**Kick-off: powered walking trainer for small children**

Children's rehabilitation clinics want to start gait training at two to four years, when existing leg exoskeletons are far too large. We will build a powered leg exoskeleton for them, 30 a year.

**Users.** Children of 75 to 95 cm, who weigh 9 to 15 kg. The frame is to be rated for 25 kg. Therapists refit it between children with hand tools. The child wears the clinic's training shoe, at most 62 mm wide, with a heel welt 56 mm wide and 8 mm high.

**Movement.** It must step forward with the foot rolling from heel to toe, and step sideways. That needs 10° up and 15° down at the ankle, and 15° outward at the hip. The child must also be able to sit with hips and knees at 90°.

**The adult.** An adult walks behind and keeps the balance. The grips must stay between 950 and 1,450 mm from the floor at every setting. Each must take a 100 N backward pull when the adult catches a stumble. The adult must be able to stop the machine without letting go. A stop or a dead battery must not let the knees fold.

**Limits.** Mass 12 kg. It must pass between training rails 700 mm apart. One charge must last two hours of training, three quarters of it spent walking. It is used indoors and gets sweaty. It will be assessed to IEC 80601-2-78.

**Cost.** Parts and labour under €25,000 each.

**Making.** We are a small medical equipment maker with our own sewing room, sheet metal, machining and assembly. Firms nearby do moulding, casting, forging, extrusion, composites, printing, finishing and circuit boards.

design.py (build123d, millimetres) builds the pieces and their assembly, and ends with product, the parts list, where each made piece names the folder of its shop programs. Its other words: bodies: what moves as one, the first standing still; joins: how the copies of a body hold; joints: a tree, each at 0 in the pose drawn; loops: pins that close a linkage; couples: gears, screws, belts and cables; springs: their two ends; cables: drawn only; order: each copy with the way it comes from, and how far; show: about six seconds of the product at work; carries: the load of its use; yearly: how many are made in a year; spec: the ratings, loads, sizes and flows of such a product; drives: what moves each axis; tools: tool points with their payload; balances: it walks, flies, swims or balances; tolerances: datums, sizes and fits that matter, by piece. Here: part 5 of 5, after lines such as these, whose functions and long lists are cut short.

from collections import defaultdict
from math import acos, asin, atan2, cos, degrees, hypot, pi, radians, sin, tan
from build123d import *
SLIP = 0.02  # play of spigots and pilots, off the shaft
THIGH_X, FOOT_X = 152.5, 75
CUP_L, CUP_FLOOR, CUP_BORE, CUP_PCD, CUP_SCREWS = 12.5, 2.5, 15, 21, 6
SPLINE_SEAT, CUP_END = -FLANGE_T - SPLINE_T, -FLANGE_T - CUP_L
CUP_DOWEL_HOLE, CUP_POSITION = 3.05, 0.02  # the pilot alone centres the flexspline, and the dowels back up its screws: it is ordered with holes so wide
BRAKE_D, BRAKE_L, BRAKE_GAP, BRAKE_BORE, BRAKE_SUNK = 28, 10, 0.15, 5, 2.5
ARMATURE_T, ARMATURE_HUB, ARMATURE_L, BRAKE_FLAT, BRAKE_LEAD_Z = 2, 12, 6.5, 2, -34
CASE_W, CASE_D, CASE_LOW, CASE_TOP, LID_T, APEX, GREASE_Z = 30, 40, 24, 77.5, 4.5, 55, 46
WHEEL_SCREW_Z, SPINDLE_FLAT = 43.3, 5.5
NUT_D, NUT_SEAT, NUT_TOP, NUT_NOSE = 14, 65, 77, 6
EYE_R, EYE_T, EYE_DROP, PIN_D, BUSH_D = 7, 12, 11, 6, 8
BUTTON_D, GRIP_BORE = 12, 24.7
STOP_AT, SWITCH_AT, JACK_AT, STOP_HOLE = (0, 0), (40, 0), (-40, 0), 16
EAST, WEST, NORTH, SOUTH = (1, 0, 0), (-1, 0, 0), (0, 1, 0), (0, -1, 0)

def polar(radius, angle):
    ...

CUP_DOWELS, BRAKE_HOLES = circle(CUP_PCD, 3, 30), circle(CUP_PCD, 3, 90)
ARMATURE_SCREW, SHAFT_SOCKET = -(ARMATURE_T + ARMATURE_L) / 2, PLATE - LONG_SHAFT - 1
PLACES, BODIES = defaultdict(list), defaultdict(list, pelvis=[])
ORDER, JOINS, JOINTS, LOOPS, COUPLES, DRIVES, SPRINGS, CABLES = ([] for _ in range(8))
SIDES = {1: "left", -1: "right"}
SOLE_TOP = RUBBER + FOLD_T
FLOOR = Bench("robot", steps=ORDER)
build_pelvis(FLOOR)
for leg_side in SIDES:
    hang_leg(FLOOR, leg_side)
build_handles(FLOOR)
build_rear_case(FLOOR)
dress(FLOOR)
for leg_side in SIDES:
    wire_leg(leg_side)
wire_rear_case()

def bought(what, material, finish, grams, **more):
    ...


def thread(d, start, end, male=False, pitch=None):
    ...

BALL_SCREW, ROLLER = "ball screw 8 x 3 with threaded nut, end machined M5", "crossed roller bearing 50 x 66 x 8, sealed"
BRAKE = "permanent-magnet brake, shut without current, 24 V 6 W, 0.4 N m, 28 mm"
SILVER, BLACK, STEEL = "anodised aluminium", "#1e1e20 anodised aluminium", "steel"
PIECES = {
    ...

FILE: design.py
    "Wave washer": bought("wave spring washer for a 13 mm bearing, 15 N", "spring steel", "steel", 0.1, flexible=True),
    "Brake magnet": bought(BRAKE, STEEL, "steel", 36),
    "Brake armature": bought(BRAKE, STEEL, "steel", 13, threads=[thread(3, (0, ARMATURE_HUB / 2, ARMATURE_SCREW), (0, BRAKE_BORE / 2, ARMATURE_SCREW))]),
    **{name: bought("telescopic spring cover of 0.2 mm strip, 9 x 13, 8 to 60 long", "stainless spring steel 301", "stainless steel", 4) for name in ("Hip screw cover", "Ankle screw cover")},
    "Roller bearing inner ring": bought(ROLLER, STEEL, "steel", 38),
    "Roller bearing outer ring": bought(ROLLER, STEEL, "steel", 42),
    "Ball screw": bought(BALL_SCREW, STEEL, "steel", 26, threads=[thread(5, (0, 0, -EYE_DROP), (0, 0, 6 - EYE_DROP), male=True)]),
    "Ball nut": bought(BALL_SCREW, STEEL, "steel", 12, threads=[thread(12, (0, 0, NUT_SEAT), (0, 0, NUT_SEAT - NUT_NOSE), male=True)]),
    "Bevel wheel": bought("hardened straight bevel gear, module 0.8, 30 teeth, bore 12", STEEL, "steel", 13, threads=[thread(3, (-9.5, 0, WHEEL_SCREW_Z - APEX), (-6, 0, WHEEL_SCREW_Z - APEX))]),
    "Bevel pinion": bought("hardened straight bevel pinion, module 0.8, 20 teeth, D bore 4", STEEL, "steel", 6),
    "Eye bush": bought("plain bush 6 x 8 x 12", "sintered bronze", "bronze", 2),
    "Grommet": bought("sleeve grommet for a 2 mm lead, 5 x 12", "rubber", "black rubber", 0.2),
    "Ankle bush": bought("plain bush 8 x 10 x 4", "sintered bronze", "bronze", 1),
    "Joint encoder": bought("absolute magnetic encoder module, 14 bit, SSI over RS-422, 5 V", "aluminium", "aluminium", 4),
    "Read head": bought("absolute magnetic read head, SSI over RS-422, 5 V", "PA6", "black plastic", 3),
    "Magnet track": bought("magnetic code ring 48 x 56 x 3", STEEL, "blackened steel", 11),
    "Force film": bought("force-sensing film, 18 mm", "PET", "black plastic", 0.3),
    "Bus socket": bought("Micro-Fit 3.0 header, 8 poles, 8.5 A", "PA6", "black plastic", 2),
    "Bus plug": bought("Micro-Fit 3.0 plug, 8 poles, 8.5 A, overmoulded", "PA6", "black plastic", 4),
    "End plug": bought("Micro-Fit 3.0 plug, 8 poles, overmoulded, with 120 ohms across the CAN pair", "PA6", "black plastic", 4),
    "Motor plug": bought("Micro-Fit 3.0 right-angle header and plug, 3 poles, 8.5 A", "PA6", "black plastic", 2),
    "Encoder plug": bought("JST GH header and plug, 6 poles", "PA6", "white plastic", 0.4),
    "Film plug": bought("JST GH header and plug, 4 poles", "PA6", "white plastic", 0.3),
    "Brake plug": bought("JST GH header and plug, 2 poles", "PA6", "white plastic", 0.2),
    "Stop plug": bought("JST XH header and plug, 4 poles", "PA6", "white plastic", 0.9),
    "Panel plug": bought("JST XH header and plug, 2 poles", "PA6", "white plastic", 0.5),
    "Pack plug": bought("XT60 header and plug, 30 A", "PA6", "yellow plastic", 7),
    "Service plug": bought("programming plug, 6 poles", "PA6", "#e0651f plastic", 2),
    "Battery": bought("lithium-ion pack 7S3P 18650, 25.2 V 9 Ah, 30 A, with protection board and thermistor", "PVC", "blue plastic", 1100),
    "Emergency stop": bought("latching emergency stop button, 16 mm, 2 NC, 3 A", "PC", "red plastic", 18, threads=[thread(STOP_HOLE, (0, 0, 0), (0, 0, -10), male=True, pitch=1)]),
    "Stop nut": bought("panel nut M16 x 1", "PA6", "black plastic", 1, threads=[thread(STOP_HOLE, (0, 0, 0), (0, 0, 4), pitch=1)]),
    "Grip button": bought("latching stop button, 12 mm, 2 NC, 24 V 3 A", "PC", "#8c2a35 plastic", 4, threads=[thread(BUTTON_D, (0, 0, 0), (0, 0, -9), male=True)]),
    "Button nut": bought("knurled panel nut M12 x 1", "PA6", "black plastic", 0.5, threads=[thread(BUTTON_D, (0, 0, 0), (0, 0, 2))]),
    "Foam grip": bought("ribbed foam grip for 25.4 mm tube", "foam", "black foam", 12),
    "Buckle": bought("side-release buckle for 25 mm webbing, with two ladder locks", "acetal (POM)", "black plastic", 8),
    "Strap stud": bought("screw-back button stud, 5 mm", "brass", "nickel", 1),
    **{f"Strap washer M{m}": bought(f"wide washer for M{m}, 12 x 1", "stainless steel", "stainless steel", 0.8) for m in (3, 4)},
    "Dummy trunk": bought("display dummy, trunk", "foam", "#34351f fabric", 130, prop=True),
    "Dummy thigh": bought("display dummy, thigh", "foam", "#33291f fabric", 20, prop=True),
    "Dummy shank": bought("display dummy, shank", "foam", "#34351f fabric", 20, prop=True),
    "Dummy shoe": bought("child's shoe, size 25", "fabric", "#1d4f9c fabric", 70, prop=True),
}


def stride(swing, stance):
    """One step forward: the swinging leg lifts and reaches, and the other foot rolls over its toes."""
    return [{"move": {f"{swing} hip": 50, f"{swing} knee": 65, f"{swing} ankle": 12, f"{stance} hip": -4, f"{stance} knee": 3, f"{stance} ankle": 4}, "seconds": 0.9},
            {"move": {f"{swing} hip": 24, f"{swing} knee": 6, f"{swing} ankle": 4, f"{stance} hip": -14, f"{stance} knee": 14, f"{stance} ankle": -12}, "seconds": 0.8}]


STAND = {f"{word} {joint}": 0 for word in SIDES.values() for joint in ("abduction", "hip", "knee", "ankle")}
CUP_SEAT, CUP_PILOT = [*polar(CUP_PCD / 2 + 3, 30), CUP_END], [(CUP_BORE - SLIP) / 2, 0, CUP_END + 1]  # points on the output flange's datums
PAYLOAD = 25  # kg: the heaviest load that the frame is rated for. Its cuffs and lengths fit children of 75 to 95 cm, who weigh 9 to 15 kg
LEG_KG = round(PAYLOAD * 0.14 * 0.45, 1)  # in the swing: a leg is 14% of the child, and its middle lies at 45% of the way to the foot

product = {
    "name": "Leg exoskeleton for small children",
    "yearly": 30,
    "pieces": PIECES,
    "bodies": dict(BODIES),
    "joins": JOINS,
    # With the hip straight the controller holds the knee to 85 degrees, short of where the ankle drive meets the pelvis; the whole range is for sitting
    "joints": JOINTS[::-1],
    "loops": LOOPS,
    "couples": COUPLES,
    "drives": DRIVES,
    "springs": SPRINGS,
    # Pack, 25.2 V (29.4 V full), 30 A with its own protection: two leads and an XT60 to the main board. Its 9 Ah last three hours of training, three quarters of them spent walking, and 2.4 hours when age has taken a fifth.
    # Charge jack, 29.4 V 2 A: a two-pole plug on the main board, then a 3 A fuse and a blocking diode. A live charger holds both motor relays open.
    # Motor rails, one a leg, 25.2 V, 12.8 A with its four motors at their rating: a 15 A fuse and a 16 A relay each, on two 8.5 A poles of each bus plug.
    # They draw 2.5 A together on average in the gait. Peak torques come at low speed, where a bridge draws a fraction of its motor's 8 A; the drivers report their currents, and the controller holds each rail to 12.8 A.
    # Each rail is charged through 100 ohms before its relay shuts. The controller reads both rails, and a welded contact bars the next start.
    # Logic rail, 25.2 V, 0.4 A: from the pack, behind its own 2 A fuse and the rocker switch. Each board makes its 5 V and 3.3 V from it. It stays on in a stop.
    # Stop circuit, from the logic rail: two channels, each through one contact of the button on the case and one of the button on the grip, by four-pole plugs. Start and pause come by radio.
    # The first channel feeds the coils of the motor relays. The second is the safe rail, 25.2 V, 0.7 A, which feeds all gate drivers, the shorting relays and the brakes.
    # Without it (a stop, the switch, a fuse, a flat pack, a pulled plug) the brakes lock both knees, with 0.4 x 120 = 48 N m each, and a relay on each driver falls shut across its motor's windings.
    # Hips and ankles then give way only slowly, and the adult holds the child upright on locked knees. There are no fans.
    # Bus loops (motor rail, logic rail, safe rail, CAN pair): main board to abduction, to hip, to knee, to ankle. The end plug of each ankle box ends the CAN line.
    # Motors, 3.2 A rated and 8 A peak: three-phase bridge on the driver board in the same box, by the red lead, with a shunt in each phase that is read both ways. The board's angle sensor reads the magnet on the rotor.
    # Knee brakes, 24 V 0.25 A: brake output of the knee's driver board, by a blue lead with a slack loop in the knee's cover.
    # Joint encoders and knee read heads, 5 V: RS-422 SSI input of that joint's driver board, by a 2 mm lead. Force films: two analogue inputs of the ankle's board, by a flat lead.
    "cables": CABLES,
    "order": ORDER,
    # The flexspline goes on its pilot and three dowels at once, so that all four are held in close positions
    "tolerances": {"Output flange": {"general": "ISO 2768-mK", "datums": [CUP_SEAT, CUP_PILOT],
                                     "features": [{"at": CUP_PILOT, "size": "h6", "position": CUP_POSITION},
                                                  *[{"at": [u, v, CUP_END - 1], "size": "H7", "position": CUP_POSITION} for u, v in CUP_DOWELS]]}},
    "balances": True,  # it walks, but an adult at the handles keeps the balance
    "show": [*stride("left", "right"), *stride("right", "left"), {"move": STAND, "seconds": 0.7},
             {"move": {"left abduction": 18}, "seconds": 0.7}, {"move": {"left abduction": 0, "right abduction": 18}, "seconds": 0.8}, {"move": STAND, "seconds": 0.6}],
    "tools": [{"on": f"Stirrup-{k + 1}", "at": [side * FOOT_X, 0, SOLE_TOP], "payload_kg": LEG_KG} for k, side in enumerate(SIDES)],
    "carries": [{"on": ["Seat strap-1", "Vest-1"], "newtons": round(PAYLOAD * 9.81)}],
    "spec": {"grams": 12000, "volts": 25.2, "run_hours": 2,
             "loads": [{"on": f"Grip tube-{k}", "newtons": 100, "way": list(NORTH)} for k in (1, 2)]},  # an adult who catches a stumble
}
